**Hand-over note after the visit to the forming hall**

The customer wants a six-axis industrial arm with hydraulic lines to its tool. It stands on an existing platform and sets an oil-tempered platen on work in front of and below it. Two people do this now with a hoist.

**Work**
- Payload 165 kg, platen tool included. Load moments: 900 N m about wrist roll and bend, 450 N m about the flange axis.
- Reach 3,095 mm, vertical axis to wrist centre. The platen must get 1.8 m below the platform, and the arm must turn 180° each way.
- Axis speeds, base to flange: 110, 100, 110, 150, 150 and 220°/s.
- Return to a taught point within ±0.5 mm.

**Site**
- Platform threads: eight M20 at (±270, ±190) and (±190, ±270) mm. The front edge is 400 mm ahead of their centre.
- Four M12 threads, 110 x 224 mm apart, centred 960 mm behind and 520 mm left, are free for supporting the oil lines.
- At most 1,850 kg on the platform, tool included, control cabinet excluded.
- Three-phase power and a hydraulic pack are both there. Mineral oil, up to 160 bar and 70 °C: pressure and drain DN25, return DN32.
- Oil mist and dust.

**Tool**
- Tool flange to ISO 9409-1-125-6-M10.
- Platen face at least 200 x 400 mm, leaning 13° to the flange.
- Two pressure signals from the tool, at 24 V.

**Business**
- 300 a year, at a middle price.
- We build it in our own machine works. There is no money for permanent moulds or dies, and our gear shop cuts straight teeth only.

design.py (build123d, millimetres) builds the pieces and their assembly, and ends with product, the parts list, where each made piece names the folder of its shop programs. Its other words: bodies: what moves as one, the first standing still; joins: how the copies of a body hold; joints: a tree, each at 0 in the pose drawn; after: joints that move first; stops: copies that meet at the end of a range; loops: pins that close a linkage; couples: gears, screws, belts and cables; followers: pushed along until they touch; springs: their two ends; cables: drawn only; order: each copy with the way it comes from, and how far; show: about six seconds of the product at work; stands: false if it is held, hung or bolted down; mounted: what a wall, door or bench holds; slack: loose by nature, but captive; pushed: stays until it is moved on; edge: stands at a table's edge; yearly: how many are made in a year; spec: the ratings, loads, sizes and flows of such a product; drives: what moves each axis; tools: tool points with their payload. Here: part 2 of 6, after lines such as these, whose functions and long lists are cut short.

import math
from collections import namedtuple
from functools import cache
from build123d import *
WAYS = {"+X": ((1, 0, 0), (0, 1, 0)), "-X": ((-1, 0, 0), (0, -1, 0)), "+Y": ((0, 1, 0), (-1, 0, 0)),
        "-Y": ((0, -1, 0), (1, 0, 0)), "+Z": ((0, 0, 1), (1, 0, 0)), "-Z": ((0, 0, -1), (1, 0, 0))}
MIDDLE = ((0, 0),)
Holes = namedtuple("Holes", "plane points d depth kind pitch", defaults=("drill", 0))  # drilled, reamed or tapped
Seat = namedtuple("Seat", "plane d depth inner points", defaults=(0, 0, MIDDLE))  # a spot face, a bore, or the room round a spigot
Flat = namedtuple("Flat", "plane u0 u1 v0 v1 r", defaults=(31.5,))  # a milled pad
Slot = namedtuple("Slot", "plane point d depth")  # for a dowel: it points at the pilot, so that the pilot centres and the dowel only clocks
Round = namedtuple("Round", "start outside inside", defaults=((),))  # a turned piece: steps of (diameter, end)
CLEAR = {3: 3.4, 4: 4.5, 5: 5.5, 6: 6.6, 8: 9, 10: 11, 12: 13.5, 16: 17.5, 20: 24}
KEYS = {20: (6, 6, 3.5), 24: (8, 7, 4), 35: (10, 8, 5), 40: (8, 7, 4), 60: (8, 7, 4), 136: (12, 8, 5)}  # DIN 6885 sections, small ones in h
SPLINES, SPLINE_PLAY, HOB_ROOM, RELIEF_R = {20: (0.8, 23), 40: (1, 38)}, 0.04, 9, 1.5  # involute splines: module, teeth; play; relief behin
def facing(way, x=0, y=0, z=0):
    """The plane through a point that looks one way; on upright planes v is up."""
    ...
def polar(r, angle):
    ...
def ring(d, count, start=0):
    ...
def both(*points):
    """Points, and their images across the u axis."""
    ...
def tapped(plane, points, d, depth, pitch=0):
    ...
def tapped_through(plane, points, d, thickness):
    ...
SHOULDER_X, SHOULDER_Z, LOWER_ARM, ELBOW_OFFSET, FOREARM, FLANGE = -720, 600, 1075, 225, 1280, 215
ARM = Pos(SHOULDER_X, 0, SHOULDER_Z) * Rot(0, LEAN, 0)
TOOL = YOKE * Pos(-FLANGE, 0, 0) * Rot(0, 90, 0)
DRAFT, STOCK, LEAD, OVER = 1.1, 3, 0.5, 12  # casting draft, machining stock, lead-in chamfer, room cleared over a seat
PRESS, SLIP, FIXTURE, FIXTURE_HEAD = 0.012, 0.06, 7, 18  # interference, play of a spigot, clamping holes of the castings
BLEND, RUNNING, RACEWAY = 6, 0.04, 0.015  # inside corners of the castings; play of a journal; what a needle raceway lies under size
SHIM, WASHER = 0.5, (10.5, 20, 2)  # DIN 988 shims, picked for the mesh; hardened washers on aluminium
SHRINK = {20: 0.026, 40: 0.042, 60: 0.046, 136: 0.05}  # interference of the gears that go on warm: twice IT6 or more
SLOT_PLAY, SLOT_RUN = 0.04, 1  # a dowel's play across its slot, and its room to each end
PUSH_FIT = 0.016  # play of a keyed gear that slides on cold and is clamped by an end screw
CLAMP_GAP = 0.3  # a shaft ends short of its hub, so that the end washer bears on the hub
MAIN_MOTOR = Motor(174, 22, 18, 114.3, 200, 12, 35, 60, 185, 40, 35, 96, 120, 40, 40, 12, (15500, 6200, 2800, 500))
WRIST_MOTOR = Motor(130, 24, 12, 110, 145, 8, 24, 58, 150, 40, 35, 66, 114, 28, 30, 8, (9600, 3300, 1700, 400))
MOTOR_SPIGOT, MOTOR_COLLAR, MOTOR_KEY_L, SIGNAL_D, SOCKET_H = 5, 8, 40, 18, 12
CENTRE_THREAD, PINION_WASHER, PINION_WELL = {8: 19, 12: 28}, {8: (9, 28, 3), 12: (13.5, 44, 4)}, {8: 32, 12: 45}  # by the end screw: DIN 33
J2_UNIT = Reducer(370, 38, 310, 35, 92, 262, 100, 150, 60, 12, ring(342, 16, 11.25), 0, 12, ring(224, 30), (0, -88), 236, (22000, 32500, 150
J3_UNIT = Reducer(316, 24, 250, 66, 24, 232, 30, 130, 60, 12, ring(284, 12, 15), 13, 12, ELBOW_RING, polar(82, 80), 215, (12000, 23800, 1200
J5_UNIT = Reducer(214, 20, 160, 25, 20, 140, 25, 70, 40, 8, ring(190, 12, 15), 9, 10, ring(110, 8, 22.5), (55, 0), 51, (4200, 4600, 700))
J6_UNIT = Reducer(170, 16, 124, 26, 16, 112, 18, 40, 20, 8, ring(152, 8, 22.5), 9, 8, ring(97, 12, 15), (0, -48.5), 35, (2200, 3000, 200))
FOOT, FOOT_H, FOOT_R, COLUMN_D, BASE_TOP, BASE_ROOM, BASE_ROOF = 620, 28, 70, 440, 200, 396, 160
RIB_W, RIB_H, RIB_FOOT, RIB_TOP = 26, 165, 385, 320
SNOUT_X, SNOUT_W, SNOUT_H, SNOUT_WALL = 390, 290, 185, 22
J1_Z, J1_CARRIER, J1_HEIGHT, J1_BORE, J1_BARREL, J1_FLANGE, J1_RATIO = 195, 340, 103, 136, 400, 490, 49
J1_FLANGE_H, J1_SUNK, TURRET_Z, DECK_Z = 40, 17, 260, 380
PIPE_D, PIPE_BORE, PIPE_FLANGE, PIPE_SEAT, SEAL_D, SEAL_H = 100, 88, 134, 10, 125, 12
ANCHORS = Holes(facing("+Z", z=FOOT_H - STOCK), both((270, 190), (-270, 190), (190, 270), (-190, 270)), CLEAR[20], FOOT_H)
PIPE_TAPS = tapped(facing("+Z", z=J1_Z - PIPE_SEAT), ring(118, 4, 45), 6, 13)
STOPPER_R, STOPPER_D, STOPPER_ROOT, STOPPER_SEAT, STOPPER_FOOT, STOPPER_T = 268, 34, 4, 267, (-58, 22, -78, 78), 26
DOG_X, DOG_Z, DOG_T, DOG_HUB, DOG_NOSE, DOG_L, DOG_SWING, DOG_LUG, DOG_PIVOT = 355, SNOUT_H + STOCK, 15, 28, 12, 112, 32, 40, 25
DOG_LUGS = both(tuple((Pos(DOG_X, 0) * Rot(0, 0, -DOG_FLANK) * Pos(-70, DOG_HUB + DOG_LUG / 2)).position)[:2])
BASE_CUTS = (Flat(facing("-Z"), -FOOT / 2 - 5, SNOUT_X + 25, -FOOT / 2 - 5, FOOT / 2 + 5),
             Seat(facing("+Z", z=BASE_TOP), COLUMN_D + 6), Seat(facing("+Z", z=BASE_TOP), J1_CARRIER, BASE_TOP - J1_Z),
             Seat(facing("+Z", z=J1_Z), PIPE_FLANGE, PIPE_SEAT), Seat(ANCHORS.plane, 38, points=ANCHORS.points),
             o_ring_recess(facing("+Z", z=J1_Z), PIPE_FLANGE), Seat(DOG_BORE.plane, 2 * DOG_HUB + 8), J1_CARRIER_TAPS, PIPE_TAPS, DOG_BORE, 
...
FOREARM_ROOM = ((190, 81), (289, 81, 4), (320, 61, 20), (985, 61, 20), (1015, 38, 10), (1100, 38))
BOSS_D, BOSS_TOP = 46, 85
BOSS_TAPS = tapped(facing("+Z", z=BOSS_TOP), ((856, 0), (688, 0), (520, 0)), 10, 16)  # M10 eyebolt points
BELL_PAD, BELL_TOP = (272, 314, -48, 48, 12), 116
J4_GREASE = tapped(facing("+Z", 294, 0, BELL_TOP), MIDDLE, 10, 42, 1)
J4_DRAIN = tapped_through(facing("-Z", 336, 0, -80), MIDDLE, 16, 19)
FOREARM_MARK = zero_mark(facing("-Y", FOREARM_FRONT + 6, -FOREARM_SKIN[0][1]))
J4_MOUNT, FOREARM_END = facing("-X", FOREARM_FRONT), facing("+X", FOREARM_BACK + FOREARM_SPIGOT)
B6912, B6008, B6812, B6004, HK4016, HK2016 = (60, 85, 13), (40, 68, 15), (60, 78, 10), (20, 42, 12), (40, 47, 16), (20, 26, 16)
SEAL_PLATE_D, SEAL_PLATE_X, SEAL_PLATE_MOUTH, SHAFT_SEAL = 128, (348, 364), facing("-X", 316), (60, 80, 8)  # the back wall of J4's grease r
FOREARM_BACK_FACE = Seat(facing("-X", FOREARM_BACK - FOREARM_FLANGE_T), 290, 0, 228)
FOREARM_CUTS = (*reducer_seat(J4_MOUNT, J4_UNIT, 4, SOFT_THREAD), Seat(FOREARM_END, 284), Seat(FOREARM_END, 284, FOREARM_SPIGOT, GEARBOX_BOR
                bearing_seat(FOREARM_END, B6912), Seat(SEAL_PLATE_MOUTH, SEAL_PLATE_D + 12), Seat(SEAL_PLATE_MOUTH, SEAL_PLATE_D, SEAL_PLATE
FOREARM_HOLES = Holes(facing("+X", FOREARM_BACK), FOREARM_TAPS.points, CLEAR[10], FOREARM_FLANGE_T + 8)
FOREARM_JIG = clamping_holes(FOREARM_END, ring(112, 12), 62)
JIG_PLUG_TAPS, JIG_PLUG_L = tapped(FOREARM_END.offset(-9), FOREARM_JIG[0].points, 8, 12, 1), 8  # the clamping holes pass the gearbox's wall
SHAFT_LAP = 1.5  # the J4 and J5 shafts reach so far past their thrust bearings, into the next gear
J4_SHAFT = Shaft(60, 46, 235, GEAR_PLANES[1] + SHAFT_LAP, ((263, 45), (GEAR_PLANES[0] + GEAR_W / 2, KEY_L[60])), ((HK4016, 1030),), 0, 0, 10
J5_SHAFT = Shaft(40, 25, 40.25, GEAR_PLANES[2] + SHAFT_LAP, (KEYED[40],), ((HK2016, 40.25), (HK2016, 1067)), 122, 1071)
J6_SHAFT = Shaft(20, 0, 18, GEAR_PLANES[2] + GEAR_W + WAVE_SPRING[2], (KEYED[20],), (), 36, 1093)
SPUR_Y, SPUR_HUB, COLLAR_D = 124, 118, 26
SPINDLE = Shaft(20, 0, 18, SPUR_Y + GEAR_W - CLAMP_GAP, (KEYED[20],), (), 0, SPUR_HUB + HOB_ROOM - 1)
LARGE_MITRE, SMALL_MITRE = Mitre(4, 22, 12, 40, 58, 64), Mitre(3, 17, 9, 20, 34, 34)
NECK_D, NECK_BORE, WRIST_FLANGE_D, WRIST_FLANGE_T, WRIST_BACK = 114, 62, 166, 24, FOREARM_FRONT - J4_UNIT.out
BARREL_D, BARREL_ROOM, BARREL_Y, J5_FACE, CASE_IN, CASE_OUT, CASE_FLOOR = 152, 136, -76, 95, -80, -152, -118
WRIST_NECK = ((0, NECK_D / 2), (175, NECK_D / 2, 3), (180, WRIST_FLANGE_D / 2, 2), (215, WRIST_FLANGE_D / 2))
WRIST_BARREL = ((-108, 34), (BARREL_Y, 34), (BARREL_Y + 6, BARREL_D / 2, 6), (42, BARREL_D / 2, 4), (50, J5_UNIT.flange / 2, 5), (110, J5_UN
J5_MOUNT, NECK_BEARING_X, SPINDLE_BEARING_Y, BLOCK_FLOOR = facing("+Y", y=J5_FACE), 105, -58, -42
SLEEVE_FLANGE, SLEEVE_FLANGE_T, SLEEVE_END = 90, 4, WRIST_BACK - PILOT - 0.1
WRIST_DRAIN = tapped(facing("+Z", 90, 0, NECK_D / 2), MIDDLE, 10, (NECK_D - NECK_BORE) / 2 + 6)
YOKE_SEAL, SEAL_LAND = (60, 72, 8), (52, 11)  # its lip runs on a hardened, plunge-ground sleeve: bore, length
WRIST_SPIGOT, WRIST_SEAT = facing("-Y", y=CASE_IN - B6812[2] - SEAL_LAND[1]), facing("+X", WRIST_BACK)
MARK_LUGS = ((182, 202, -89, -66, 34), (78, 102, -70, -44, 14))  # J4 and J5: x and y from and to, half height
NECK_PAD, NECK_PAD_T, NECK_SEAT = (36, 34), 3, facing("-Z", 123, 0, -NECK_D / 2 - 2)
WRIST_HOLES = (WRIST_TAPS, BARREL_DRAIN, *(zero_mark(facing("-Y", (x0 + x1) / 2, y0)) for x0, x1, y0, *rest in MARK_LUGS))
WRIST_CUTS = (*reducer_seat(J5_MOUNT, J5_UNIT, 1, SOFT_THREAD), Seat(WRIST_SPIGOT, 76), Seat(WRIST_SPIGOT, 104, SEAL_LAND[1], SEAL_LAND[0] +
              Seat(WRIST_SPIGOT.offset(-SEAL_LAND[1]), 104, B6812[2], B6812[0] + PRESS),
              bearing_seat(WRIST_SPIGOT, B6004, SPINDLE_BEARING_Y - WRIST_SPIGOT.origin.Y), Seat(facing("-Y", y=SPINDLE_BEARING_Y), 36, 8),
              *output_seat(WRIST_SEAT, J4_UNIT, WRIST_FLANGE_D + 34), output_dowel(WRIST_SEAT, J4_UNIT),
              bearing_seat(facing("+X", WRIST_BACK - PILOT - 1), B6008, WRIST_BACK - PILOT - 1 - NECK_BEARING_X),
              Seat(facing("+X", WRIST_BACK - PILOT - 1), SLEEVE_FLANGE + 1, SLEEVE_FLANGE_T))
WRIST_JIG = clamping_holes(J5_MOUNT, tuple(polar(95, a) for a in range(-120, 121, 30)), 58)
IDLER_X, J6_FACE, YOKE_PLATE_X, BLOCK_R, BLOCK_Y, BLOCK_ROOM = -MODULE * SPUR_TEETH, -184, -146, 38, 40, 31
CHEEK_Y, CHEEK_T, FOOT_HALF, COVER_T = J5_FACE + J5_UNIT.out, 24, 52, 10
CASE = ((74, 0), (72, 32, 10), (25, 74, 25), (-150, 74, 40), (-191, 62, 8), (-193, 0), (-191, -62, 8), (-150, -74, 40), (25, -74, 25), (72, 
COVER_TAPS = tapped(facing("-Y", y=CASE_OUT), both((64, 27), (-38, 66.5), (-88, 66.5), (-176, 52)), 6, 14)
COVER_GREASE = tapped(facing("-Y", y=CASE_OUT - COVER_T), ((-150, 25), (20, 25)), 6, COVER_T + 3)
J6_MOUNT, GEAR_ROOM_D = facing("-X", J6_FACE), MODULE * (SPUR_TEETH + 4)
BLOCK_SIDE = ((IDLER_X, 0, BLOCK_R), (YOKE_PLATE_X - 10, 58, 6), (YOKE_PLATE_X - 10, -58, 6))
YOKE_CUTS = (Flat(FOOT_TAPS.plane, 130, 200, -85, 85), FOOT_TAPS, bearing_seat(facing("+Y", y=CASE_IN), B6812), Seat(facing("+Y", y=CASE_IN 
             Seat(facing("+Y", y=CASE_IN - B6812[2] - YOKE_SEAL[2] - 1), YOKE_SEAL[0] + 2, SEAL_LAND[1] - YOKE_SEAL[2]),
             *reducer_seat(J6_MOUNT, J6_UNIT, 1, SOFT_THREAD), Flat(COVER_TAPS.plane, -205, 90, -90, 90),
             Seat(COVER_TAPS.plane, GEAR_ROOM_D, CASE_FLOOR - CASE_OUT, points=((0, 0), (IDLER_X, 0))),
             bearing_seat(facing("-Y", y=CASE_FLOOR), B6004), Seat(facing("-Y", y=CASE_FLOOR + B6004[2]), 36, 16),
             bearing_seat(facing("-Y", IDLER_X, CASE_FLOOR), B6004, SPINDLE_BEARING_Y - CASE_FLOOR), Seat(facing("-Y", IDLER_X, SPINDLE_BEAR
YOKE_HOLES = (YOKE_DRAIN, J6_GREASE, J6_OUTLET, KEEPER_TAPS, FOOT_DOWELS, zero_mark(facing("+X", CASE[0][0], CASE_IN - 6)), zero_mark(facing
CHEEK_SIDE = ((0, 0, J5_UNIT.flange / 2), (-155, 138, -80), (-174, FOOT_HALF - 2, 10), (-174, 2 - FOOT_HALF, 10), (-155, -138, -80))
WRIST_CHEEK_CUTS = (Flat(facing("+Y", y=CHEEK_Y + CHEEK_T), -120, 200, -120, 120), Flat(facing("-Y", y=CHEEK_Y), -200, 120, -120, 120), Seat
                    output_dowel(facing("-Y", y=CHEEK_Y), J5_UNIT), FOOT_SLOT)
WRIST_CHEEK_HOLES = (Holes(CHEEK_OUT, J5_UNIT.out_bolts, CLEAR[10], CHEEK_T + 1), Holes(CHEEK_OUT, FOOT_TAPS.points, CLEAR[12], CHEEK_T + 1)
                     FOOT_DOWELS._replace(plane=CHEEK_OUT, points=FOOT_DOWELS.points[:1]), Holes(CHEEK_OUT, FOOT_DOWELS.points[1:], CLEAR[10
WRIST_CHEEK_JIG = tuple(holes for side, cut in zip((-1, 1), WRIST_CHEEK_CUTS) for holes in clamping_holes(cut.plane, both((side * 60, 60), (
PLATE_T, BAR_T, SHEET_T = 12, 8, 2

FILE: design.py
PIPE_PLATE, PIPE_PLATE_X, PIPE_FRONT, PIPE_BEND, PIPE_WALL = (-119, 20, 340, 556), -760, -800, 55, 6
PIPES = ((-75, 518, 145, 85), (-92, 410, 230, 0), (-25, 470, 175, 105))  # y, z, length to the corner, length after it
HANGER_ARM, HANGER_Y, HANGER_AT = ((-712, 200), (-712, 300), (-860, 250, 40), (-1122, 232, 12), (-1122, 192, 12), (-1040, 192, 10), (-1010, 160, 10), (-900, 160, 30)), 131, (-1102, 212)
RETRACTOR_D, RETRACTOR_W, RETRACTOR_DROP, RETRACTOR_NOSE = 88, 40, 78, 82
CARRIER_Y, CARRIER_TOP, CARRIER, CARRIER_HOLES, CONDUIT_D, SWITCH_SLEEVE_D = HANGER_Y + BAR_T + 5, -58, (42, 166), (66, 146), (16, 22), 10
CARRIER_FACE, CARRIER_EYES = facing("+X", HANGER_AT[0], CARRIER_Y, CARRIER_TOP), tuple((0, -z) for z in CARRIER_HOLES)
LOOP_BAR, BAR_CLAMPS = (290, 40), (-105, -12, 96)
LOOP = ARM * Pos(0, -280, 1436) * Rot(0, 10, 0) * Rot(30, 0, 0)
POST_AT, POST_FOOT, POST_GAP, POST_TUBE, POST_L, POST_LEAN, POST_SLOPE, RUNG_AT = (960, -520), (160, 270), 180, (30, 2.5), 720, 13, 50, 420
POST_ANCHORS = both((55, 112), (-55, 112))
POST_BASE = Pos(*POST_AT, BAR_T) * Rot(0, POST_LEAN, 0)
POST_HEAD = POST_BASE * Pos(0, 0, POST_L) * Rot(0, POST_SLOPE - POST_LEAN, 0) * Rot(0, 0, 90)

# ---------------------------------------------------------------- elbow box and guard

BOX_X, BOX_Y, BOX_Z, DOOR_DEPTH, LEG_T = (200, 343), (-165, 175), (-128, 190), 22, 5
BOX = facing("+X", BOX_X[0], sum(BOX_Y) / 2, sum(BOX_Z) / 2)
BOX_SIZE, WELD_GAP = (BOX_Y[1] - BOX_Y[0], BOX_Z[1] - BOX_Z[0]), 0.2
DOOR_GAP, SEAL_WEB, SEAL_LIP = 1.6, 2, 2  # the latches squeeze the seal by a fifth
LEG_FLANGE, LEG_SCREW_Z = 50, (-85, 150)
LEG_SCREW_Y = (ELBOW_WALL_Y + 34, ELBOW_SIDE_Y + LEG_T - 34)
NEAR_LEG = ((210, -110), (210, 190), (150, 190), (60, 220, 10), (-8, 220, 6), (-8, 180, 6), (70, 172, 10), (120, 135, 10), (176, 135, 40), (176, -110))
FAR_LEG = ((210, -128), (210, 190), (176, 190), (176, -62, 30), (-212, -62, 8), (-212, -128, 8))
GLANDS, GLAND_X, GLAND_THREAD = (-67, 6, 91), 247, (20, 1.5)
LATCH_Y, LATCH_SCREWS, LATCH_T = (-122, 132), (277, 353), 3
BOARD, BOARD_T, BOARD_HOLES, SPACER_H = (100, 70), 1.6, both((44, 29), (-44, 29)), 10
TERMINALS = ((-26, -22), (0, -22), (26, -22))  # the supply and two sensors
GUARD_T, TAB_T = 3, 6
GUARD, GUARD_Y = ((WEB_FACE - GUARD_T / 2, -150), (WEB_FACE - GUARD_T / 2, -207), (56, -207), (100, -140), (100, 20)), (-125, 205)
TAB_TAPS = tapped_through(FAR_LEG_TAPS.plane, ((-122, -80), (-122, -112)), 6, TAB_T)  # they stay the guard's free end
GUARD_TONGUE, GUARD_FRONT, GUARD_BACK_Y = (-60, 90), -78, (-22, ELBOW_SIDE_Y - 1)

# ---------------------------------------------------------------- tool

TILT, ADAPTER_D, ADAPTER_T, POST_IN = 13, 176, 18, 72
PLATEN = TOOL * Rot(0, -TILT, 0)
TOOL_ADAPTER = Round(-ADAPTER_T, ((ADAPTER_D, 0), (80 - SLIP, 5)))
ADAPTER_DOWEL = Holes(facing("-Z", z=-ADAPTER_T), ring(125, 1, 180), 10, ADAPTER_T + 1, "ream")
ADAPTER_HOLES = Holes(ADAPTER_DOWEL.plane, ring(125, 6, 30), CLEAR[10], ADAPTER_T + 1)
TABLE_Z, BLOCK_Z, PLATEN_Z = -230, (-304, -250), -319
TABLE, TABLE_WINDOW, BLOCK, PLATEN_SIZE = (-135, 74, -135, 200), (-112, 30, -66, 66), (-125, 50, -222, 190), (-155, 68, -225, 225)
TABLE_TAPS = tapped(facing("+Z", z=BLOCK_Z[1]), ((-105, -112), (-30, -112), (-105, 165), (30, 165)), 12, 24)
PLATEN_TAPS = tapped_through(facing("+Z", z=BLOCK_Z[0]), ((-100, -200), (34, -200), (-95, 50), (-22, 50)), 8, BLOCK_Z[0] - PLATEN_Z)
PLATEN_HOLES = Holes(TABLE_TAPS.plane, PLATEN_TAPS.points, CLEAR[8], BLOCK_Z[1] - BLOCK_Z[0] + 1)
PLATEN_GRID = tuple((-43 + 45 * i, 50 * j - 175) for i in (-1, 0, 1) for j in range(8))
PORT_THREAD, PORT_Z, GALLERY_D, OIL_BAR = (27, 2), -277, 18, 160
END_PORTS = tapped(facing("-Y", 0, BLOCK[2], PORT_Z), ((-70, 0), (8, 0)), PORT_THREAD[0], 19, PORT_THREAD[1])  # ISO 9974-1
TOP_PORT = tapped(facing("+Z", z=BLOCK_Z[1]), ((-30, -170),), PORT_THREAD[0], 23, PORT_THREAD[1])
SENSOR_PORTS = tapped(facing("+Y", 0, BLOCK[3], PORT_Z), tuple((-u, v) for u, v in END_PORTS.points), 20, 14, 1.5)
SWITCH_L = 70
PLUG_THREAD, CROSSWAY_D = (18, 1.5), 16.5  # ISO 9974-1
# Oil tempers the platen: out along one gallery, across, back along the other and up to the check valve. The drain line, shut at the power pack, empties it.
# The power pack's valve in the return sets the pressure
GALLERIES = (Holes(END_PORTS.plane, END_PORTS.points, GALLERY_D, BLOCK[3] - BLOCK[2]),
             *(Holes(facing("+X", BLOCK[1], y, PORT_Z), MIDDLE, CROSSWAY_D, BLOCK[1] - x + 5) for x, y in ((END_PORTS.points[0][0], 130), *TOP_PORT.points)))
GALLERY_PLUGS = tuple(tapped(way.plane, MIDDLE, PLUG_THREAD[0], 16, PLUG_THREAD[1]) for way in GALLERIES[1:])
STUD_THREAD, STUD_HEX, STUD_TOP = 30, 10, 24
SWIVEL_OUT, SWIVEL_ARM, SWIVEL_RISE, SWIVEL_KINK, VALVE_UP, VALVE_ARM, VALVE_RISE = 48, 115, 37, 24, 105, 190, 50

# ================================================================ sketches and features


def outline(plane, corners):
    """A closed figure through corners (u, v) or (u, v, radius)."""
    points, runs = [Vector(c[0], c[1]) for c in corners], []
    for k, corner in enumerate(corners):
        p = points[k]
        if len(corner) < 3:
            runs.append((p,))
            continue
        a, b = (points[k - 1] - p).normalized(), (points[(k + 1) % len(points)] - p).normalized()
        half = math.acos(a.dot(b)) / 2
        back = corner[2] / math.tan(half)
        runs.append((p + a * back, p + (a + b).normalized() * (corner[2] / math.sin(half) - corner[2]), p + b * back))
    return figure(plane, runs)


def figure(plane, runs):
    """Points and three-point arcs, joined by lines to a face that looks the way of its plane."""
    runs = [[plane.from_local_coords(Vector(p)) for p in run] for run in runs]
    edges = []
    for run, after in zip(runs, runs[1:] + runs[:1]):
        if len(run) == 3:
            edges.append(Edge.make_three_point_arc(*run))
        if (after[0] - run[-1]).length > 1e-6:
            edges.append(Edge.make_line(run[-1], after[0]))
    face = Face(Wire(edges))
    return face if face.normal_at().dot(plane.z_dir) > 0 else figure(plane, [[plane.to_local_coords(p) for p in run[::-1]] for run in runs[::-1]])


def belt(plane, circles):
    """The figure that a belt makes anticlockwise round circles (u, v, radius); a negative radius is a hollow."""
    angles = [math.degrees(math.atan2(b[1] - a[1], b[0] - a[0]) - math.acos((a[2] - b[2]) / math.dist(a[:2], b[:2]))) for a, b in zip(circles, circles[1:] + circles[:1])]
    runs = []
    for k, (u, v, r) in enumerate(circles):
        turn = (angles[k] - angles[k - 1]) % 360 - 360 * (r < 0)
        runs.append([Vector(u, v) + Vector(polar(r, angles[k - 1] + turn * part)) for part in (0, 0.5, 1)])
    return figure(plane, runs)


def pad(plane, u0, u1, v0, v1, r=0):
    return outline(plane, [(u, v, r) if r else (u, v) for u, v in ((u0, v0), (u1, v0), (u1, v1), (u0, v1))])


def panel(plane, w, h, r=0, at=(0, 0)):
    return pad(plane, at[0] - w / 2, at[0] + w / 2, at[1] - h / 2, at[1] + h / 2, r)


def discs(plane, d, points=MIDDLE):
    return Sketch([Face(Wire.make_circle(d / 2, shifted(plane, p))) for p in points])


def polygon(plane, flats, sides=6):
    return outline(plane, ring(flats / math.cos(math.pi / sides), sides, 180 / sides))


def shifted(plane, point):
    return Plane(plane.from_local_coords(Vector(point)), plane.x_dir, plane.z_dir)


def strip(plane, path, t):
    """The edge of a sheet that is folded along a middle line, with an inside radius of 1.5 thicknesses."""
    points, sides = [Vector(p) for p in path], ([], [])
    ways = [(b - a).normalized() for a, b in zip(points, points[1:])]
    for p, a, b in zip(points, ways[:1] + ways, ways + ways[-1:]):
        out, turn = Vector(-(a + b).Y, (a + b).X) * (t / 2 / (1 + a.dot(b))), a.cross(b).Z
        for side, sign in zip(sides, (1, -1)):
            q = p + out * sign
            side.append((q.X, q.Y, 1.5 * t if turn * sign > 0 else 2.5 * t) if abs(turn) > 1e-6 else (q.X, q.Y))
    return outline(plane, sides[0] + sides[1][::-1])


def profile(piece):
    """The (radius, z) corners of a turned piece, anticlockwise, with a lead-in on each outer corner."""
    def side(steps):
        return [(d / 2, z) for (d, end), start in zip(steps, (piece.start, *(s[1] for s in steps))) for z in (start, end)]
    corners = [Vector(p) for p in side(piece.outside) + side(piece.inside or ((0, piece.outside[-1][1]),))[::-1]]
    points = []
    for before, p, after in zip(corners[-1:] + corners, corners, corners[1:] + corners[:1]):
        a, b = before - p, after - p
        broken = p.X > 0 and b.cross(a).Z > 0 and min(a.length, b.length) > 3 * LEAD
        points += [p + a.normalized() * LEAD, p + b.normalized() * LEAD] if broken else [p]
    return [(p.X, p.Y) for p in points]


def section(piece):
    return outline(Plane.XZ, profile(piece))


def sleeve(bore, d, start, end):
    return pad(Plane.XZ, bore / 2, d / 2, start, end)


def silhouette(stations, along="X"):
    """The half section of a round body, from stations (place along the axis, radius, blend)."""
    plane = Plane.XY if along == "X" else facing("+X")
    return outline(plane, ((stations[0][0], 0), *stations, (stations[-1][0], 0)))


def between(axis, low, high, pull="Z", reach=1200):
    """The room between two cast walls across an axis, each with its draft from the parting."""
    u, v = Vector(WAYS["+" + axis][0]), Vector(WAYS["+" + pull][0])
    rise = min(400, 0.45 * (high - low) / math.tan(math.radians(DRAFT)))
    lean = rise * math.tan(math.radians(DRAFT))
    plane = Plane(u.cross(v) * -reach, u, u.cross(v))
    return Solid.extrude(outline(plane, ((low, 0), (low + lean, -rise), (high - lean, -rise), (high, 0), (high - lean, rise), (low + lean, rise))), plane.z_dir * 2 * reach)


def rounded(face, height, radius):
    """A cast block with draft, its far edge rounded."""
    block = Solid.extrude_taper(face, face.normal_at() * height, DRAFT)
    return block.fillet(radius, block.faces().sort_by(Axis((0, 0, 0), face.normal_at() * height))[-1].edges())


def blend(casting, radius=BLEND):
    """Rounds the inside corners that the last feature has made."""
    corners = []
    for edge in casting.edges(Select.NEW):
        middle = edge.position_at(0.5)
        normals = [face.normal_at(middle) for face in casting.faces() if any(edge.is_same(other) for other in face.edges())]
        if normals[0].dot(normals[-1]) < 0.95 and casting.part.is_inside(middle + (normals[0] - normals[-1]) * 0.2):
            corners.append(edge)
    fillet(corners, radius)


def core_depth(holes):
    """How deep the drill goes at its full diameter."""
    return holes.depth + 2 * holes.pitch


def core_d(holes):
    return {"tap": round(holes.d - holes.pitch, 1), "ream": holes.d - 0.3}.get(holes.kind, holes.d)


def slot_plane(slot):
    """The mouth of a dowel's slot, with u along it."""
    return Plane(slot.plane.location * Pos(*slot.point) * Rot(0, 0, math.degrees(math.atan2(slot.point[1], slot.point[0]))))


def cutters(cut):
    """The solids that a machined feature takes away."""
    if isinstance(cut, Slot):
        half = (cut.d + SLOT_PLAY) / 2
        steps = ((-cut.depth, half), (-LEAD, half), (LEAD, half + 2 * LEAD))
        return [Solid.make_loft([belt(slot_plane(cut).offset(z), ((-SLOT_RUN, 0, r), (SLOT_RUN, 0, r))).outer_wire() for z, r in steps], ruled=True)]
    if isinstance(cut, Flat):
        return [Solid.extrude(pad(*cut), cut.plane.z_dir * OVER)]
    r = cut.d / 2
    if isinstance(cut, Holes):
        core, deep = core_d(cut) / 2, core_depth(cut)
        point = 0 if cut.kind == "sink" or core > 12.5 else core * math.tan(math.radians(31 if cut.kind == "cone" else 20))
        corners = [(0, 1), (r, 1), (r, -cut.depth), *([(core, -cut.depth), (core, -deep)] if core < r else []), (0, -deep - point)]
    elif cut.inner and cut.depth:
        corners = [(cut.inner / 2 - LEAD, 0), (cut.inner / 2 - LEAD, 1), (r, 1), (r, -cut.depth), (cut.inner / 2, -cut.depth), (cut.inner / 2, -LEAD)]
    elif cut.depth:
        corners = [(0, 1), (r + LEAD, 1), (r + LEAD, 0), (r, -LEAD), (r, -cut.depth), (0, -cut.depth)]
    else:
        corners = [(cut.inner / 2, OVER), (r, OVER), (r, 0), (cut.inner / 2, 0)]
    solid = Solid.revolve(outline(Plane.XZ, corners), 360, Axis.Z)
    return [solid.moved(place) for place in spots(cut)]


def machine(*cuts):
    """Cuts seats, pads and holes out of the part that is being built."""
    for drilled in (False, True):
        if solids := [solid for cut in cuts if isinstance(cut, Holes) == drilled for solid in cutters(cut)]:
            add(solids, mode=Mode.SUBTRACT)


def spots(feature, lift=0):
    """The place of each hole of a pattern, lifted by what lies under the screw's head."""
    return spread(feature.plane, feature.points, lift)


def spread(plane, points, lift=0):
    return [plane.location * Pos(u, v, lift) for u, v in points]


def half_tooth(module, teeth, r, play=BACKLASH):
    """Half the angle, in degrees, that an involute tooth fills at a radius."""
    pitch, pressure = module * teeth / 2, math.radians(20)
    here = math.acos(min(1, pitch * math.cos(pressure) / r))
    return math.degrees((math.pi * module / 2 - play) / (2 * pitch) + math.tan(pressure) - pressure - math.tan(here) + here)


def spur(plane, module, teeth):
    """Involute teeth, the first one on u."""
    pitch = module * teeth / 2
    root, tip, runs = pitch - 1.25 * module, pitch + 1.05 * module, []
    foot = max(root, pitch * math.cos(math.radians(20)))
    for k in range(teeth):
        for side in (-1, 1):
            at = [polar(r, 360 * k / teeth + side * half_tooth(module, teeth, r)) for r in (root, foot, (foot + pitch) / 2, pitch, (pitch + tip) / 2, tip)]
            runs += [at[:1], at[1:4], at[3:]] if side < 0 else [at[:2:-1], at[3:0:-1], at[:1]]
    return figure(plane, runs)


def spline_points(d, hub):
    """The corners of a splined shaft, or of the hole that takes it; the first tooth is on u."""
    module, teeth = SPLINES[d]
    heights, play = ((-0.7, 0, 0.6, 1.2), 0) if hub else ((-1.25, -0.7, 0, 0.6, 1.2), SPLINE_PLAY)
    radii = [module * (teeth / 2 + height) for height in heights]
    return [polar(r, 360 * k / teeth + side * half_tooth(module, teeth, r, play)) for k in range(teeth) for side in (-1, 1) for r in radii[::-side]]


def relief_d(d):
    return d - 4.5 * SPLINES[d][0] - 0.2


def keyway(plane, d):
    width, height, sunk = KEYS[d]
    return pad(plane, 0, d / 2 + height - sunk + 0.3, -width / 2, width / 2)


def key_seat(d, z, length):
    """A round-ended key's outline on the floor of its seat in a shaft along z."""
    width, height, sunk = KEYS[d]
    return belt(facing("+X", d / 2 - sunk, 0, z), ((0, (width - length) / 2, width / 2), (0, (length - width) / 2, width / 2)))


def mitre_point(gear, height):
    """(radius, z) on a mitre gear's back cone, at a height over the pitch cone; the apex is the origin."""
    pitch = gear.module * gear.teeth / 2
    return pitch + height * math.sqrt(0.5), pitch - height * math.sqrt(0.5)


def mitre_toe(gear):
    """The size of a tooth's small end against its large one."""
    return 1 - gear.face / (gear.module * gear.teeth * math.sqrt(0.5))


def mitre_flank(gear):
    """Points up one side of the gap that lies on x, on the back cone."""
    virtual, points = gear.teeth * math.sqrt(2), []
    for height in (-1.2, -0.6, -0.2, 0.2, 0.6, 1.1):
        r, z = mitre_point(gear, height * gear.module)
        points.append((*polar(r, 180 / gear.teeth - math.sqrt(2) * half_tooth(gear.module, virtual, gear.module * (virtual / 2 + height))), z))
    return points


def mitre_profile(gear):
    tip, heel, toe, r = mitre_point(gear, gear.module), mitre_point(gear, -1.7 * gear.module), mitre_toe(gear), shrunk(gear.bore) / 2
    return [(r, tip[1] * toe), (tip[0] * toe, tip[1] * toe), tip, heel, (gear.hub / 2, heel[1]), (gear.hub / 2, gear.back),
            (r + LEAD, gear.back), (r, gear.back - LEAD)]


# ================================================================ castings: each as poured, its cores, and as machined


@cache
def base_core():
    with BuildPart() as core:
        extrude(discs(facing("+Z", z=-STOCK), BASE_ROOM), BASE_ROOF + STOCK, taper=DRAFT)
        fillet(core.edges().sort_by(Axis.Z)[-1], 12)
        extrude(discs(facing("-Z", z=-STOCK), BASE_ROOM), 40, taper=5)
        extrude(discs(facing("+Z", z=BASE_ROOF), PIPE_BORE + 4), 80, taper=DRAFT)
        extrude(panel(PANEL_TAPS.plane, SNOUT_W - 2 * SNOUT_WALL, SNOUT_H - 2 * SNOUT_WALL - 10, 20), -SNOUT_X + 100)
    return core.part


def snout_plan():
    return pad(facing("+Z", z=-STOCK), 100, SNOUT_X + 50, -SNOUT_W / 2, SNOUT_W / 2)


@cache
def base_casting():
    parting = facing("+Z", z=-STOCK)
    with BuildPart() as casting:
        for angle in (45, -45):
            extrude(panel(parting.rotated((0, 0, angle)), 2 * RIB_FOOT + 20, RIB_W), RIB_H, taper=DRAFT)
        revolve(outline(Plane.XZ, ((0, 0), (RIB_FOOT, 0), (RIB_TOP, RIB_H - 5, 30), (0, RIB_H - 5))), mode=Mode.INTERSECT)
        extrude(panel(parting, FOOT, FOOT, FOOT_R), FOOT_H + STOCK, taper=DRAFT)
        blend(casting)
        extrude(discs(parting, COLUMN_D), BASE_TOP + 2 * STOCK, taper=DRAFT)
        blend(casting)
        extrude(snout_plan(), SNOUT_H + STOCK, taper=DRAFT)
        split(bisect_by=PANEL_TAPS.plane, keep=Keep.BOTTOM)
        extrude(discs(facing("+Z", z=SNOUT_H - 1), DOG_LUG, DOG_LUGS), BASE_TOP - SNOUT_H + 1, taper=DRAFT)
        blend(casting, BLEND / 2)
        extrude(discs(facing("+Z", DOG_X, 0, SNOUT_H), 2 * DOG_HUB), 2 * STOCK, taper=20)
        add(base_core(), mode=Mode.SUBTRACT)
    return casting.part


def make_base():
    with BuildPart() as base:
        add(base_casting())
        machine(*BASE_CUTS, ANCHORS, PANEL_TAPS)
    return base.part


@cache
def turret_side():
    """Deck and left cheek, with the balancer's room still filled."""
    with BuildPart() as side:
        extrude(outline(facing("-Y"), CHEEK), FORK_OUT - BALANCER_Y, taper=DRAFT)
        fillet(side.faces().sort_by(Axis.Y)[0].edges(), 8)
        extrude(discs(facing("-Y", TRUNNION_X, 0, TRUNNION_Z), TRUNNION_CAP + 32), FORK_OUT - BALANCER_Y + STOCK, taper=DRAFT)
        extrude(outline(CHEEK_FACE, CHEEK_POCKET), -CHEEK_RECESS, taper=30, mode=Mode.SUBTRACT)
    return side.part


@cache
def turret_hub():
    with BuildPart() as hub:
        extrude(discs(facing("+Z", z=250), SKIRT_D), 70)
        add(between("Z", *SKIRT_Z, "Y"), mode=Mode.INTERSECT)
        extrude(discs(facing("+Z", z=280), HUB_D), 120)
        blend(hub)
        extrude(discs(facing("+Z", z=TURRET_Z - STOCK), J1_FLANGE + 2), 20)
        add(between("Z", 0, HUB_TOP, "Y"), mode=Mode.INTERSECT)
        extrude(pad(facing("-Y"), -MOTOR_BOSS[0], MOTOR_BOSS[0], 272, HUB_TOP + 1, 15), -MOTOR_BOSS[1], taper=DRAFT)
    return hub.part


def turret_gusset():
    with BuildPart() as gusset:
        extrude(outline(facing("-Y"), GUSSET), 10 - GUSSET_PLAN[1][1], taper=DRAFT)
        extrude(outline(Plane.XY, GUSSET_PLAN), SHOULDER_Z, mode=Mode.INTERSECT)
    return gusset.part

@cache
def turret_cores():
    with BuildPart() as swing:
        revolve(section(Round(190, ((J1_FLANGE + 2, TURRET_Z - STOCK), (J1_BARREL - 2 * STOCK, J1_Z + J1_HEIGHT - 1), (GEAR_ROOM, GEAR_ROOF), (PIPE_D + 8, DECK_Z - 6)))))
        extrude(pad(facing("+Z", z=PINION_ROOM[2]), -PINION_ROOM[0], PINION_ROOM[0], 0, PINION_ROOM[1], 30), GEAR_ROOF - PINION_ROOM[2])
        extrude(discs(J1_MOTOR.offset(-2 * STOCK), MAIN_MOTOR.spigot - 2 * STOCK), GEAR_ROOF - DECK_Z)
        add(between("Z", 200, 500, "Y"), mode=Mode.INTERSECT)
    with BuildPart() as shoulder:
        middle = facing("+Y", SHOULDER_X, 0, SHOULDER_Z)
        for reach in (-70, J2_ROOM[1]):
            extrude(discs(middle, J2_UNIT.spigot - 2 * STOCK), reach, taper=DRAFT)
        extrude(discs(middle.offset(J2_ROOM[1]), J2_ROOM[0]), J2_ROOM[2] - J2_ROOM[1])
        extrude(discs(middle, MAIN_MOTOR.spigot - 2 * STOCK), 100, taper=DRAFT)
    with BuildPart() as beam:
        wall = facing("-Y", y=J2_FACE - WALL_STOCK + BEAM_WALL)
        room = belt(wall, ((*BEAM[0][:2], BEAM[0][2] - BEAM_WALL), *BEAM_ROOM)) - discs(wall, J2_ROOM[0] + 2 * BEAM_WALL, (BEAM[0][:2],))
        extrude(room, wall.origin.Y + BEAM_WALL - J2_MOTOR_FACE - WALL_STOCK)
        add(turret_hub(), mode=Mode.SUBTRACT)
        extrude(discs(facing("-Y"), BEAM_WINDOW_D, BEAM_WINDOWS), -100, taper=2)
    return swing.part, shoulder.part, beam.part


@cache
def turret_casting():
    parting, trunnion = facing("-Y"), facing("-Y", TRUNNION_X, 0, TRUNNION_Z)
    with BuildPart() as casting:
        add(turret_side())
        extrude(pad(facing("+X"), BALANCER_Y - FORK_OUT + CHEEK_WALL, 100, SKIRT_Z[1], 900, 20), 400, both=True, mode=Mode.SUBTRACT)
        add(turret_hub())
        for reach in (WALL_STOCK - J2_FACE, -J2_MOTOR_FACE - WALL_STOCK):
            add(rounded(belt(parting, BEAM), reach, 10))
        add(turret_gusset())
        extrude(pad(parting, *STOPPER_PAD), STOPPER_FOOT[3] + 4, both=True, taper=DRAFT)
        extrude(belt(parting.offset(-POST_BACK), POST), POST_T)
        extrude(discs(trunnion.offset(-POST_BACK - STOCK), TRUNNION_CAP + 2), FORK_OUT - FORK_IN + STOCK)
        extrude(discs(trunnion.offset(FORK_IN - BALANCER_Y), TRUNNION_CAP), CHEEK_WALL)
        extrude(discs(trunnion.offset(-BALANCER_Y), TRUNNION_D - 2 * STOCK), FORK_OUT - STOCK, both=True, mode=Mode.SUBTRACT)
        add(turret_cores(), mode=Mode.SUBTRACT)
    return casting.part


def make_turret():
    with BuildPart() as turret:
        add(turret_casting())
        machine(*TURRET_JIG, *TURRET_CUTS, J1_BOLTS)
    return turret.part


@cache
def arm_blank(wall=0):
    """The arm's side outline, drawn both ways from the parting."""
    with BuildPart() as blank:
        for reach in (200, -120):
            extrude(belt(facing("-Y", y=ARM_PARTING), tuple((x, z, r - wall) for x, z, r in ARM_SIDE)), reach, taper=1.5)
    return blank.part


@cache
def arm_core():
    with BuildPart() as core:
        add(arm_blank(ARM_WALL))
        front = [(y - ARM_WALL, *rest) for y, *rest in ARM_INNER] + [(y + ARM_WALL + 1, *rest) for y, *rest in ARM_OUTER]
        extrude(outline(facing("+X"), front), 300, both=True, mode=Mode.INTERSECT)
        extrude(pad(facing("+X"), -500, 0, *ARM_ROOM), 300, both=True, mode=Mode.INTERSECT)
        extrude(discs(facing("-Y"), SHOULDER_RECESS + 2 * ARM_WALL + 6), 400, mode=Mode.SUBTRACT)
        extrude(discs(facing("-Y", CRANK_X, 0, CRANK_Z), 2 * HORN[0][2]), 400, mode=Mode.SUBTRACT)
        extrude(discs(facing("-Y", z=LOWER_ARM), ELBOW_RECESS - 4), 400, mode=Mode.SUBTRACT)
        extrude(discs(facing("-Y", 0, ELBOW_RING_Y + ARM_WALL, LOWER_ARM), 2 * (ELBOW_HUB - 10)), 100, mode=Mode.SUBTRACT)
        extrude(discs(facing("+Y", y=-250), ARM_WINDOW_D, ARM_WINDOWS), 150, taper=2)
        for at in CABLE_SLOTS:
            extrude(panel(facing("-Y", y=-235), *CABLE_SLOT, 30, at), 175, taper=DRAFT)
    return core.part


def ear_core():
    return Solid.extrude_taper(discs(EAR.offset(STOCK - PIN_DEPTH), EYE_BEARING[0] - 2 * STOCK).face(), EAR.z_dir * 150, DRAFT)


def shoulder_recess():
    """The room of J2's screws. Its rim widens toward the horn, until it stands over the reducer's carrier."""
    floor = facing("-Y", y=SHOULDER_RING_Y - STOCK)
    with BuildPart() as recess:
        extrude(discs(floor, SHOULDER_RECESS - HORN_RIM, (polar(-HORN_RIM / 2, CRANK_ANGLE),)), 100, taper=-2)
        fillet(recess.faces().sort_by(Axis.Y)[-1].edges(), BLEND)
    return recess.part


@cache
def arm_casting():
    with BuildPart() as casting:
        add(arm_blank())
        extrude(outline(facing("+X"), ARM_INNER + ARM_OUTER), 300, both=True, mode=Mode.INTERSECT)
        for side, radius in zip((-1, 1), ARM_EDGE):
            skin = [e for f in casting.faces() if f.normal_at().Y * side > 0.5 for e in f.edges()]
            fillet([e for e in skin if sum(e.is_same(other) for other in skin) == 1], radius)
        for at in ARM_PADS:
            extrude(panel(facing("-Y", y=-300), ARM_PAD[0] + 4, ARM_PAD[1] + 4, 14, at), -300 - ARM_PAD_Y + STOCK, taper=DRAFT)
            blend(casting)
        extrude(discs(ARM_BOSS_TAPS.plane, ARM_BOSS_D, ARM_BOSS_TAPS.points), -30, taper=-5)
        blend(casting, BLEND / 2)
        extrude(discs(EAR.offset(STOCK), EAR_D), EAR_Y - SHOULDER_RING_Y, taper=-1.5)
        blend(casting)
        add(shoulder_recess(), mode=Mode.SUBTRACT)
        extrude(discs(facing("-Y", y=SHOULDER_RING_Y - STOCK), SHOULDER_BOSS), 10, taper=20)
        add([rounded(pad(RIM_PAD_SEAT, *RIM_PAD), RIM_PAD_H, 2), rounded(pad(ELBOW_LUG_SEAT, *ELBOW_LUG), ELBOW_LUG_L, 2)])
        extrude(discs(facing("-Y", 0, ELBOW_RING_Y - STOCK, LOWER_ARM), ELBOW_RECESS), 32, taper=-25, mode=Mode.SUBTRACT)
        extrude(discs(facing("-Y", 0, ELBOW_WELL_Y, LOWER_ARM), ELBOW_WELL), 40, taper=-5, mode=Mode.SUBTRACT)
        add([arm_core(), ear_core()], mode=Mode.SUBTRACT)
    return casting.part


def make_lower_arm():
    with BuildPart() as arm:
        add(arm_casting())
        machine(*ARM_JIG, *ARM_CUTS)
    return arm.part


@cache
def elbow_cores():
    with BuildPart() as cup:
        extrude(discs(facing("+Y", y=ELBOW_PARTING), J3_UNIT.spigot - 2 * STOCK), J3_UNIT.back + 4, taper=DRAFT)
        extrude(discs(facing("+Y", y=ELBOW_PARTING), MAIN_MOTOR.spigot - STOCK), 140, taper=DRAFT)
        extrude(discs(facing("-Y", y=ELBOW_PARTING), J3_UNIT.spigot - 2 * STOCK), 40, taper=5)
    with BuildPart() as gears:
        extrude(discs(FOREARM_TAPS.plane.offset(STOCK), GEARBOX_BORE - 2 * STOCK), -GEARBOX_DEPTH, taper=DRAFT)
        front, near, far, half = GEARBOX_ROOM
        extrude(pad(facing("+X", front, 0, ELBOW_OFFSET), near, far, -half, half, 15), GEARBOX_FRONT - STOCK + GEARBOX_DEPTH - front)
    return cup.part, gears.part


def gearbox_block(front):
    """The wrist gearbox's outline on the parting."""
    return pad(facing("-Y", y=ELBOW_PARTING), front, GEARBOX_BACK + 9, ELBOW_OFFSET - GEARBOX_HALF, ELBOW_OFFSET + GEARBOX_HALF, 12)


@cache
def elbow_casting():
    parting = facing("-Y", y=ELBOW_PARTING)
    with BuildPart() as casting:
        extrude(gearbox_block(GEARBOX_FRONT - 70), ELBOW_PARTING - ELBOW_SIDE_Y, taper=DRAFT)
        split(bisect_by=FOREARM_TAPS.plane.offset(STOCK), keep=Keep.BOTTOM)
        extrude(outline(parting, ELBOW_WALL), ELBOW_PARTING - ELBOW_WALL_Y, taper=DRAFT)
        blend(casting)
        extrude(discs(parting, ELBOW_DISC), ELBOW_PARTING - ELBOW_WALL_Y, taper=DRAFT)
        blend(casting)
        extrude(discs(parting, ELBOW_CUP - 12), ELBOW_PARTING - J3_MOTOR_Y - STOCK, taper=DRAFT)
        blend(casting)
        extrude(discs(parting, SCALLOP_D + 4, GEARBOX_RIB), ELBOW_PARTING - J3_MOTOR_Y + 2, taper=DRAFT)
        for upper, y in enumerate(SCALLOP_Y):  # the screw bosses under the wrist motors are short
            extrude(discs(parting, SCALLOP_D, [at for at in J3_UNIT.bolts if (at[1] > ELBOW_OFFSET - GEARBOX_HALF) == upper]), ELBOW_PARTING - y, taper=DRAFT)
        extrude(pad(parting, *WEB_X, WEB_BOTTOM - 1, 100, 9), ELBOW_PARTING - ELBOW_SIDE_Y, taper=DRAFT)
        blend(casting)
        add(elbow_cores(), mode=Mode.SUBTRACT)
    return casting.part


def make_elbow_housing():
    with BuildPart() as housing:
        add(elbow_casting())
        machine(*ELBOW_JIG, *ELBOW_CUTS, ELBOW_ZERO)
    return housing.part


@cache
def forearm_core():
    with BuildPart() as core:
        revolve(silhouette(FOREARM_ROOM), Axis.X)
        add(between("X", FOREARM_ROOM[0][0] + 1, FOREARM_ROOM[-1][0] - 1), mode=Mode.INTERSECT)
    return core.part


@cache
def forearm_casting():
    with BuildPart() as casting:
        revolve(silhouette(FOREARM_SKIN), Axis.X)
        add(between("X", FOREARM_FRONT - 5, FOREARM_END.origin.X + 5), mode=Mode.INTERSECT)
        extrude(discs(BOSS_TAPS.plane.offset(-22), BOSS_D + 8, BOSS_TAPS.points), 22, taper=15)
        blend(casting)
        add(rounded(pad(facing("+Z", z=BELL_TOP - 60), *BELL_PAD), 60, 5))
        add(forearm_core(), mode=Mode.SUBTRACT)
    return casting.part


def make_forearm():
    with BuildPart() as forearm:
        add(forearm_casting())
        machine(BOSS_TAPS, FOREARM_HOLES, J4_GREASE, J4_DRAIN, FOREARM_MARK, *FOREARM_JIG, JIG_PLUG_TAPS, *FOREARM_CUTS, FOREARM_BACK_FACE)
    return forearm.part


@cache
def wrist_core():
    with BuildPart() as core:
        seat = J5_UNIT.spigot / 2 - STOCK
        revolve(silhouette(((-52, BARREL_ROOM / 2), (72, BARREL_ROOM / 2), (72, seat), (150, seat)), "Y"), Axis.Y)
        revolve(silhouette(((0, NECK_BORE / 2), (260, NECK_BORE / 2))), Axis.X)
        add(between("X", -200, 250), mode=Mode.INTERSECT)
        add(between("Y", -200, 140), mode=Mode.INTERSECT)
    return core.part


@cache
def wrist_casting():
    with BuildPart() as casting:
        revolve(silhouette(WRIST_BARREL, "Y"), Axis.Y)
        revolve(silhouette(WRIST_NECK), Axis.X)
        blend(casting, BLEND / 2)
        add(between("X", -200, WRIST_BACK + 4), mode=Mode.INTERSECT)
        add(between("Y", WRIST_SPIGOT.origin.Y - STOCK, J5_FACE + 5), mode=Mode.INTERSECT)
        for *plan, half in MARK_LUGS:
            extrude(pad(Plane.XY, *plan, 4), half, both=True, taper=1.5)
        extrude(panel(NECK_SEAT.offset(-10), NECK_PAD[0] + 6, NECK_PAD[1] + 6, 6), 10, taper=10)
        add(wrist_core(), mode=Mode.SUBTRACT)
    return casting.part


def make_wrist_housing():
    with BuildPart() as housing:
        add(wrist_casting())
        machine(*WRIST_JIG, *WRIST_CUTS, *WRIST_HOLES, WRIST_DRAIN)
    return housing.part


@cache
def yoke_core():
    with BuildPart() as core:
        seat, floor = J6_UNIT.spigot / 2 - STOCK, J6_FACE + J6_UNIT.back - 2
        revolve(silhouette(((-260, seat), (floor, seat), (floor, BLOCK_ROOM - 0.5), (IDLER_X, BLOCK_ROOM - 0.5))), Axis.X)
        extrude(discs(facing("+Y", IDLER_X, BLOCK_FLOOR), 2 * BLOCK_ROOM), BLOCK_ROOM - BLOCK_FLOOR)
        extrude(discs(facing("-Y", IDLER_X, BLOCK_FLOOR), 30), BLOCK_FLOOR - CASE_FLOOR + STOCK)
        add(between("X", -250, 0), mode=Mode.INTERSECT)
    return core.part


@cache
def gear_room_core():
    with BuildPart() as core:
        r = GEAR_ROOM_D / 2 - STOCK
        extrude(belt(facing("-Y", y=CASE_FLOOR - STOCK), ((0, 0, r), (IDLER_X, 0, r))), 90)
        add(between("Y", CASE_OUT - 40, 0), mode=Mode.INTERSECT)
    return core.part


@cache
def yoke_casting():
    with BuildPart() as case:
        extrude(outline(facing("-Y"), CASE), 200)
        add(between("Y", CASE_OUT - 4, CASE_IN), mode=Mode.INTERSECT)
    with BuildPart() as block:
        extrude(belt(facing("-Y"), BLOCK_SIDE), 100, both=True)
        add(between("Y", CASE_IN - 10, BLOCK_Y), mode=Mode.INTERSECT)
    with BuildPart() as casting:
        extrude(belt(facing("+X", -200), ((0, 0, J6_UNIT.flange / 2 + 2), (CHEEK_Y + 20, 6 - FOOT_HALF, 4), (CHEEK_Y + 20, FOOT_HALF - 6, 4))), 70)
        add(between("X", J6_FACE - 4, YOKE_PLATE_X), mode=Mode.INTERSECT)
        add(between("Y", -200, CHEEK_Y + 4), mode=Mode.INTERSECT)
        add([case.part, block.part])
        blend(casting, BLEND / 2)
        add([yoke_core(), gear_room_core()], mode=Mode.SUBTRACT)
    return casting.part


def make_wrist_yoke():
    with BuildPart() as yoke:
        add(yoke_casting())
        machine(*YOKE_CUTS, *YOKE_HOLES)
    return yoke.part


@cache
def wrist_cheek_casting():
    with BuildPart() as casting:
        extrude(belt(facing("-Y", y=CHEEK_Y - STOCK), CHEEK_SIDE), -CHEEK_T - 2 * STOCK, taper=3)
        fillet(casting.faces().sort_by(Axis.Y)[-1].edges(), 7)
    return casting.part


def make_wrist_cheek():
    with BuildPart() as cheek:
        add(wrist_cheek_casting())
        machine(*WRIST_CHEEK_JIG, *WRIST_CHEEK_CUTS, *WRIST_CHEEK_HOLES)
    return cheek.part


@cache
def drum_core():
    with BuildPart() as core:
        back, front = DRUM_BACK - 90, DRUM_FRONT + 110
        revolve(outline(Plane.XZ, ((0, back), (DRUM_HOLE / 2, back), (DRUM_HOLE / 2, DRUM_FLOOR), (DRUM_BORE / 2, DRUM_FLOOR, 22), (DRUM_BORE / 2, front), (0, front))))
        add(between("Z", back + 1, front - 1, "X"), mode=Mode.INTERSECT)
    return core.part


@cache
def drum_casting():
    with BuildPart() as casting:
        back, front = DRUM_BACK - 7, DRUM_FRONT + 10
        revolve(outline(Plane.XZ, ((0, back), (CAP_D / 2, back), (DRUM_D / 2, back + 12, DRUM_EDGE), (DRUM_D / 2, front), (0, front))))
        extrude(discs(facing("+Y"), DRUM_BOSS_D), DRUM_BOSS + 10, both=True)
        blend(casting)
        add(between("Z", DRUM_BACK - 5, DRUM_FRONT + 6, "X"), mode=Mode.INTERSECT)
        add(between("Y", -DRUM_BOSS - 4, DRUM_BOSS + 4, "X"), mode=Mode.INTERSECT)
        extrude(discs(facing("+X", LUG_TOP - 90), LUG_D, LUGS), 90, taper=3)
        blend(casting)
        fillet(casting.edges().group_by(Axis.X)[-1], 8)
        add(drum_core(), mode=Mode.SUBTRACT)
    return casting.part


def make_balancer_drum():
    with BuildPart() as drum:
        add(drum_casting())
        machine(*DRUM_JIG, *DRUM_CUTS)
    return drum.part


@cache
def lid_casting():
    parting = facing("-Z", z=LID_FRONT + STOCK)
    with BuildPart() as casting:
        extrude(discs(parting, DRUM_D + 1), LID_FRONT - LID_SEAT + 2 * STOCK, taper=DRAFT)
        for d, top in zip(SPRING_STEPS[1:], LID_STEPS[2:]):
            extrude(discs(parting, d + 8), LID_FRONT - top + 2 * STOCK, taper=DRAFT)
            blend(casting, BLEND / 2)
    return casting.part


def make_drum_lid():
    with BuildPart() as lid:
        add(lid_casting())
        machine(*LID_JIG, *LID_CUTS)
    return lid.part


# ================================================================ turned and milled pieces

Gear = namedtuple("Gear", "blank module teeth start end spline", defaults=(0,))


def shrunk(d):
    """The bore of a gear that is shrunk on a shaft which is ground for its bearings."""
    return round(d + PRESS - SHRINK[d], 3)


def gear_seat(gear):
    """The part of a gear's bore that sits on its shaft: diameter, from, to."""
    steps = gear.blank.inside
    return min((d, start, end) for (d, end), start in zip(steps, (gear.blank.start, *(step[1] for step in steps))))


J1_WHEEL_GEAR = Gear(Round(J1_TEETH_Z[0], ((J1_MODULE * (J1_WHEEL + 2), J1_TEETH_Z[1]),), ((shrunk(J1_BORE), J1_TEETH_Z[1]),)), J1_MODULE, J1_WHEEL, *J1_TEETH_Z)


def pinion(motor, module, teeth, hub, start, end):
    """It slides onto its key by hand, which spares the motor's bearings, and an end screw clamps it to the shaft's collar"""
    seat_end = motor.reach + CLAMP_GAP
    nose, well = (((hub, seat_end),), ()) if end < seat_end else ((), ((PINION_WELL[motor.end_screw], end),))
    return Gear(Round(MOTOR_COLLAR, ((hub, start), (module * (teeth + 2), end), *nose), ((round(motor.shaft + PRESS + PUSH_FIT, 3), seat_end), *well)), module, teeth, start, end)


def wheel(teeth, bore, start):
    return Gear(Round(start, ((MODULE * (teeth + 2), start + GEAR_W),), ((bore, start + GEAR_W),)), MODULE, teeth, start, start + GEAR_W)


def splined_wheel(teeth, d, start, hub=0, outer_shaft=None):
    """With a hub, or with a recess for the end of the shaft that centres its thrust bearing."""
    gear = wheel(teeth, d - 3.2 * SPLINES[d][0], start)._replace(spline=d)
    if hub:
        return gear._replace(blank=Round(hub, ((COLLAR_D, start), *gear.blank.outside), gear.blank.inside))
    return gear._replace(blank=gear.blank._replace(inside=((outer_shaft.d + 1, start + 2 * SHAFT_LAP), *gear.blank.inside)))


J1_PINION_GEAR = pinion(MAIN_MOTOR, J1_MODULE, J1_PINION, 54, DECK_Z - J1_TEETH_Z[1] - 2, DECK_Z - J1_TEETH_Z[0] + 2)
PINIONS = tuple(pinion(WRIST_MOTOR, MODULE, PINION_TEETH, 40, FOREARM + GEARBOX_BACK - s - GEAR_W - 1, FOREARM + GEARBOX_BACK - s + 1) for s in GEAR_PLANES)

WHEELS = (wheel(WHEEL_TEETH, shrunk(J4_SHAFT.d), GEAR_PLANES[0]), splined_wheel(WHEEL_TEETH, J5_SHAFT.d, GEAR_PLANES[1], outer_shaft=J4_SHAFT),
          splined_wheel(WHEEL_TEETH, J6_SHAFT.d, GEAR_PLANES[2], outer_shaft=J5_SHAFT))
WRIST_SPUR = splined_wheel(SPUR_TEETH, SPINDLE.d, SPUR_Y, SPUR_HUB)
STOPPER_H = STOPPER_SEAT - DOG_Z - 1
STOPPER_PEG = Seat(facing("+Z", z=STOPPER_H), 206, STOPPER_H - STOPPER_T, STOPPER_D)
STOPPER_HOLES = Holes(facing("+Z", z=STOPPER_T), STOPPER_TAPS.points, CLEAR[16], STOPPER_T + 1)
DOG_HOLE = Holes(facing("+Z", z=DOG_T), MIDDLE, DOG_PIVOT + 3, DOG_T + 1)
# Each mitre gear sits on a shim. Collars, spacers and a sleeve take its thrust through the bearings to the housing
# The two that meet their spindles inside a casting slide on cold and are clamped by an end screw, so that a spindle draws out again for another shim
# So do the two on the reducers' inputs, whose bearings must take no press force
SPINDLE_NOSE_TAP, J5_INPUT_TAP = tapped(facing("-Z", z=SPINDLE.start), MIDDLE, 8, 17), tapped(facing("-Z", z=34), MIDDLE, 12, 28)
SPINDLE_BLANK = Round(SPINDLE.start, ((shrunk(SPINDLE.d) - PUSH_FIT, SMALL_MITRE.back + SHIM), (COLLAR_D, -SPINDLE_BEARING_Y), (SPINDLE.d + PRESS, SPINDLE.end)))
LONG_SPACER = Round(B6004[2] - SPINDLE_BEARING_Y, ((COLLAR_D, SPUR_HUB - B6004[2]),), ((SPINDLE.d + 0.1, SPUR_HUB - B6004[2]),))
GEAR_SPACER = Round(FOREARM_END.origin.X, ((67, GEAR_PLANES[0]),), ((J4_SHAFT.d + 0.1, GEAR_PLANES[0]),))
NECK_SPACER = Round(LARGE_MITRE.back + SHIM, ((48, NECK_BEARING_X),), ((J5_SHAFT.d + 0.1, NECK_BEARING_X),))
NECK_SLEEVE = Round(NECK_BEARING_X + B6008[2], ((B6008[1] - 2 * SLIP, SLEEVE_END - SLEEVE_FLANGE_T - 0.6), (SLEEVE_FLANGE, SLEEVE_END)), ((61, SLEEVE_END),))
SEAL_PLATE = Round(SEAL_PLATE_X[0], ((SEAL_PLATE_D + 0.08, SEAL_PLATE_X[1]),), ((SHAFT_SEAL[1], SEAL_PLATE_X[0] + SHAFT_SEAL[2] + 1), (SHAFT_SEAL[0] + 4, SEAL_PLATE_X[1])))
SEAL_SLEEVE = Round(B6812[2], ((YOKE_SEAL[0], B6812[2] + SEAL_LAND[1]),), ((SEAL_LAND[0], B6812[2] + SEAL_LAND[1]),))
EYE_CAP = Round((EYE_BEARING[2] - EYE_W) / 2 + 0.1, ((EYE_BEARING[1] - 3 * SLIP, 0), (EYE_D, 21)))
PIPE_HOLES = Holes(facing("+Z", z=J1_Z), PIPE_TAPS.points, CLEAR[6], PIPE_SEAT + 1)
TRUNNION_HOLES = (Holes(facing("-Z", z=-TRUNNION_CAP_T), TRUNNION_BOLTS, CLEAR[8], TRUNNION_CAP_T + 1), tapped(facing("-Z", z=-TRUNNION_CAP_T), MIDDLE, 10, 20),
                  tapped_through(facing("-Z", z=-TRUNNION_CAP_T), ring(82, 2, 90), 6, TRUNNION_CAP_T))
PIN_TAP = tapped(facing("+Z", z=CRANK_PIN.outside[-1][1]), MIDDLE, 10, 24)
EYE_CAP_HOLES = Holes(facing("+Z", z=EYE_CAP.outside[-1][1]), EYE_TAPS.points, CLEAR[6], 22)
EYE_CAP_ROOM, EYE_GREASE = Seat(facing("-Z", z=EYE_CAP.start), 80, 30), tapped(EYE_CAP_HOLES.plane, ((0, 20),), 10, 10, 1)
BUSH_HOLES = Holes(BUSH_TAPS.plane.offset(GUIDE_FLANGE_T), BUSH_TAPS.points, CLEAR[6], GUIDE_FLANGE_T + 1)


def make_turned(shape, *holes):
    with BuildPart() as piece:
        revolve(section(shape))
        machine(*holes)
    return piece.part


def make_gear(gear):
    face, length = facing("+Z", z=gear.blank.start), gear.blank.outside[-1][1] - gear.blank.start
    with BuildPart() as piece:
        revolve(section(gear.blank))
        extrude(outline(face, spline_points(gear.spline, True)) if gear.spline else keyway(face, round(gear_seat(gear)[0])), length, mode=Mode.SUBTRACT)
        extrude(spur(facing("+Z", z=gear.blank.start - 1), gear.module, gear.teeth), length + 2, mode=Mode.INTERSECT)
    return piece.part


@cache
def make_mitre(gear):
    flank = [Vector(p) for p in mitre_flank(gear)]
    flank[:1] = [flank[0] - Vector(0, 0.12 * gear.module), flank[0] + (flank[1] - flank[0]) * 0.13]  # root fillet
    gap = flank + [Vector(p.X, -p.Y, p.Z) for p in flank[::-1]]
    back = gear.module * gear.teeth
    cutter = Solid.make_loft([Wire.make_polygon([p * (size * back / (p.X + p.Z)) for p in gap]) for size in (0.5, 1.1)], ruled=True)
    with BuildPart() as piece:
        revolve(outline(Plane.XZ, mitre_profile(gear)))
        extrude(keyway(Plane.XY, gear.bore), gear.back, mode=Mode.SUBTRACT)
        with PolarLocations(0, gear.teeth):
            add(cutter, mode=Mode.SUBTRACT)
    return piece.part


def end_tap(shaft):
    return tapped(facing("+Z", z=shaft.end), MIDDLE, 8, 17)


def cup_seat(shaft, size, z):
    """A drawn cup's bore, from the nearer end of its shaft: diameter, from, to."""
    return (size[1] - PRESS, shaft.start, z + size[2]) if z < shaft.end / 2 else (size[1] - PRESS, z, shaft.end)


@cache
def make_shaft(shaft, blank=None, *holes):
    with BuildPart() as piece:
        if blank:
            revolve(section(blank))
        else:
            revolve(sleeve(shaft.bore, shaft.d + PRESS, shaft.start, shaft.end))
            chamfer(piece.edges().filter_by(GeomType.CIRCLE).group_by(SortBy.RADIUS)[-1], 0.3)
        if shaft.raceway:
            revolve(sleeve(shaft.d - RACEWAY, shaft.d + 2, shaft.raceway, shaft.end), mode=Mode.SUBTRACT)
        if shaft.running:
            revolve(sleeve(shaft.d - RUNNING, shaft.d + 2, shaft.start, shaft.running), mode=Mode.SUBTRACT)
        if shaft.spline:
            corner = 0 if blank else RELIEF_R
            start, relief = facing("+Z", z=shaft.spline - corner - 1), sleeve(relief_d(shaft.d), shaft.d + 2, shaft.spline - HOB_ROOM - corner, shaft.spline)
            revolve(relief.fillet_2d(corner, relief.vertices().group_by(Axis.X)[0]) if corner else relief, mode=Mode.SUBTRACT)
            extrude(discs(start, shaft.d + 2) - outline(start, spline_points(shaft.d, False)), shaft.end - start.origin.Z, mode=Mode.SUBTRACT)
        if not shaft.bore:
            machine(end_tap(shaft), *holes)
        for seat in shaft.seats:
            revolve(sleeve(0, *cup_seat(shaft, *seat)), mode=Mode.SUBTRACT)
        for key in shaft.keys:
            extrude(key_seat(shaft.d, *key), 10, mode=Mode.SUBTRACT)
    return piece.part


def stopper_outline():
    return pad(Plane.XY, *STOPPER_FOOT, 6)


def make_j1_stopper():
    """Its peg stalls the motor (59 kN). A crash bends it at 140 kN, with the screws at half their proof load, and it is then renewed"""
    with BuildPart() as stopper:
        extrude(stopper_outline(), STOPPER_H)
        machine(STOPPER_PEG)
        fillet(stopper.faces().filter_by(Plane.XY).sort_by(Axis.Z)[1].inner_wires()[0].edges(), STOPPER_ROOT)
        machine(STOPPER_HOLES)
    return stopper.part


def make_spring_plate():
    with BuildPart() as plate:
        extrude(discs(facing("+Z", z=PLATE_BACK), PLATE_D), PLATE_FRONT - PLATE_BACK)
        machine(*PLATE_JIG, *PLATE_CUTS)
    return plate.part


def eye_outline():
    return belt(EYE_TAPS.plane, ((0, 0, EYE_D / 2), (EYE_NECK - 5, -27, 5), (EYE_NECK - 5, 27, 5)))


def make_rod_eye():
    with BuildPart() as eye:
        extrude(eye_outline(), -EYE_W)
        machine(*EYE_CUTS)
    return eye.part


COVER_HOLES = (Holes(COVER_GREASE.plane, COVER_TAPS.points, CLEAR[6], COVER_T + 1), Holes(COVER_GREASE.plane, COVER_TAPS.points, 11, 5, "sink"), COVER_GREASE)
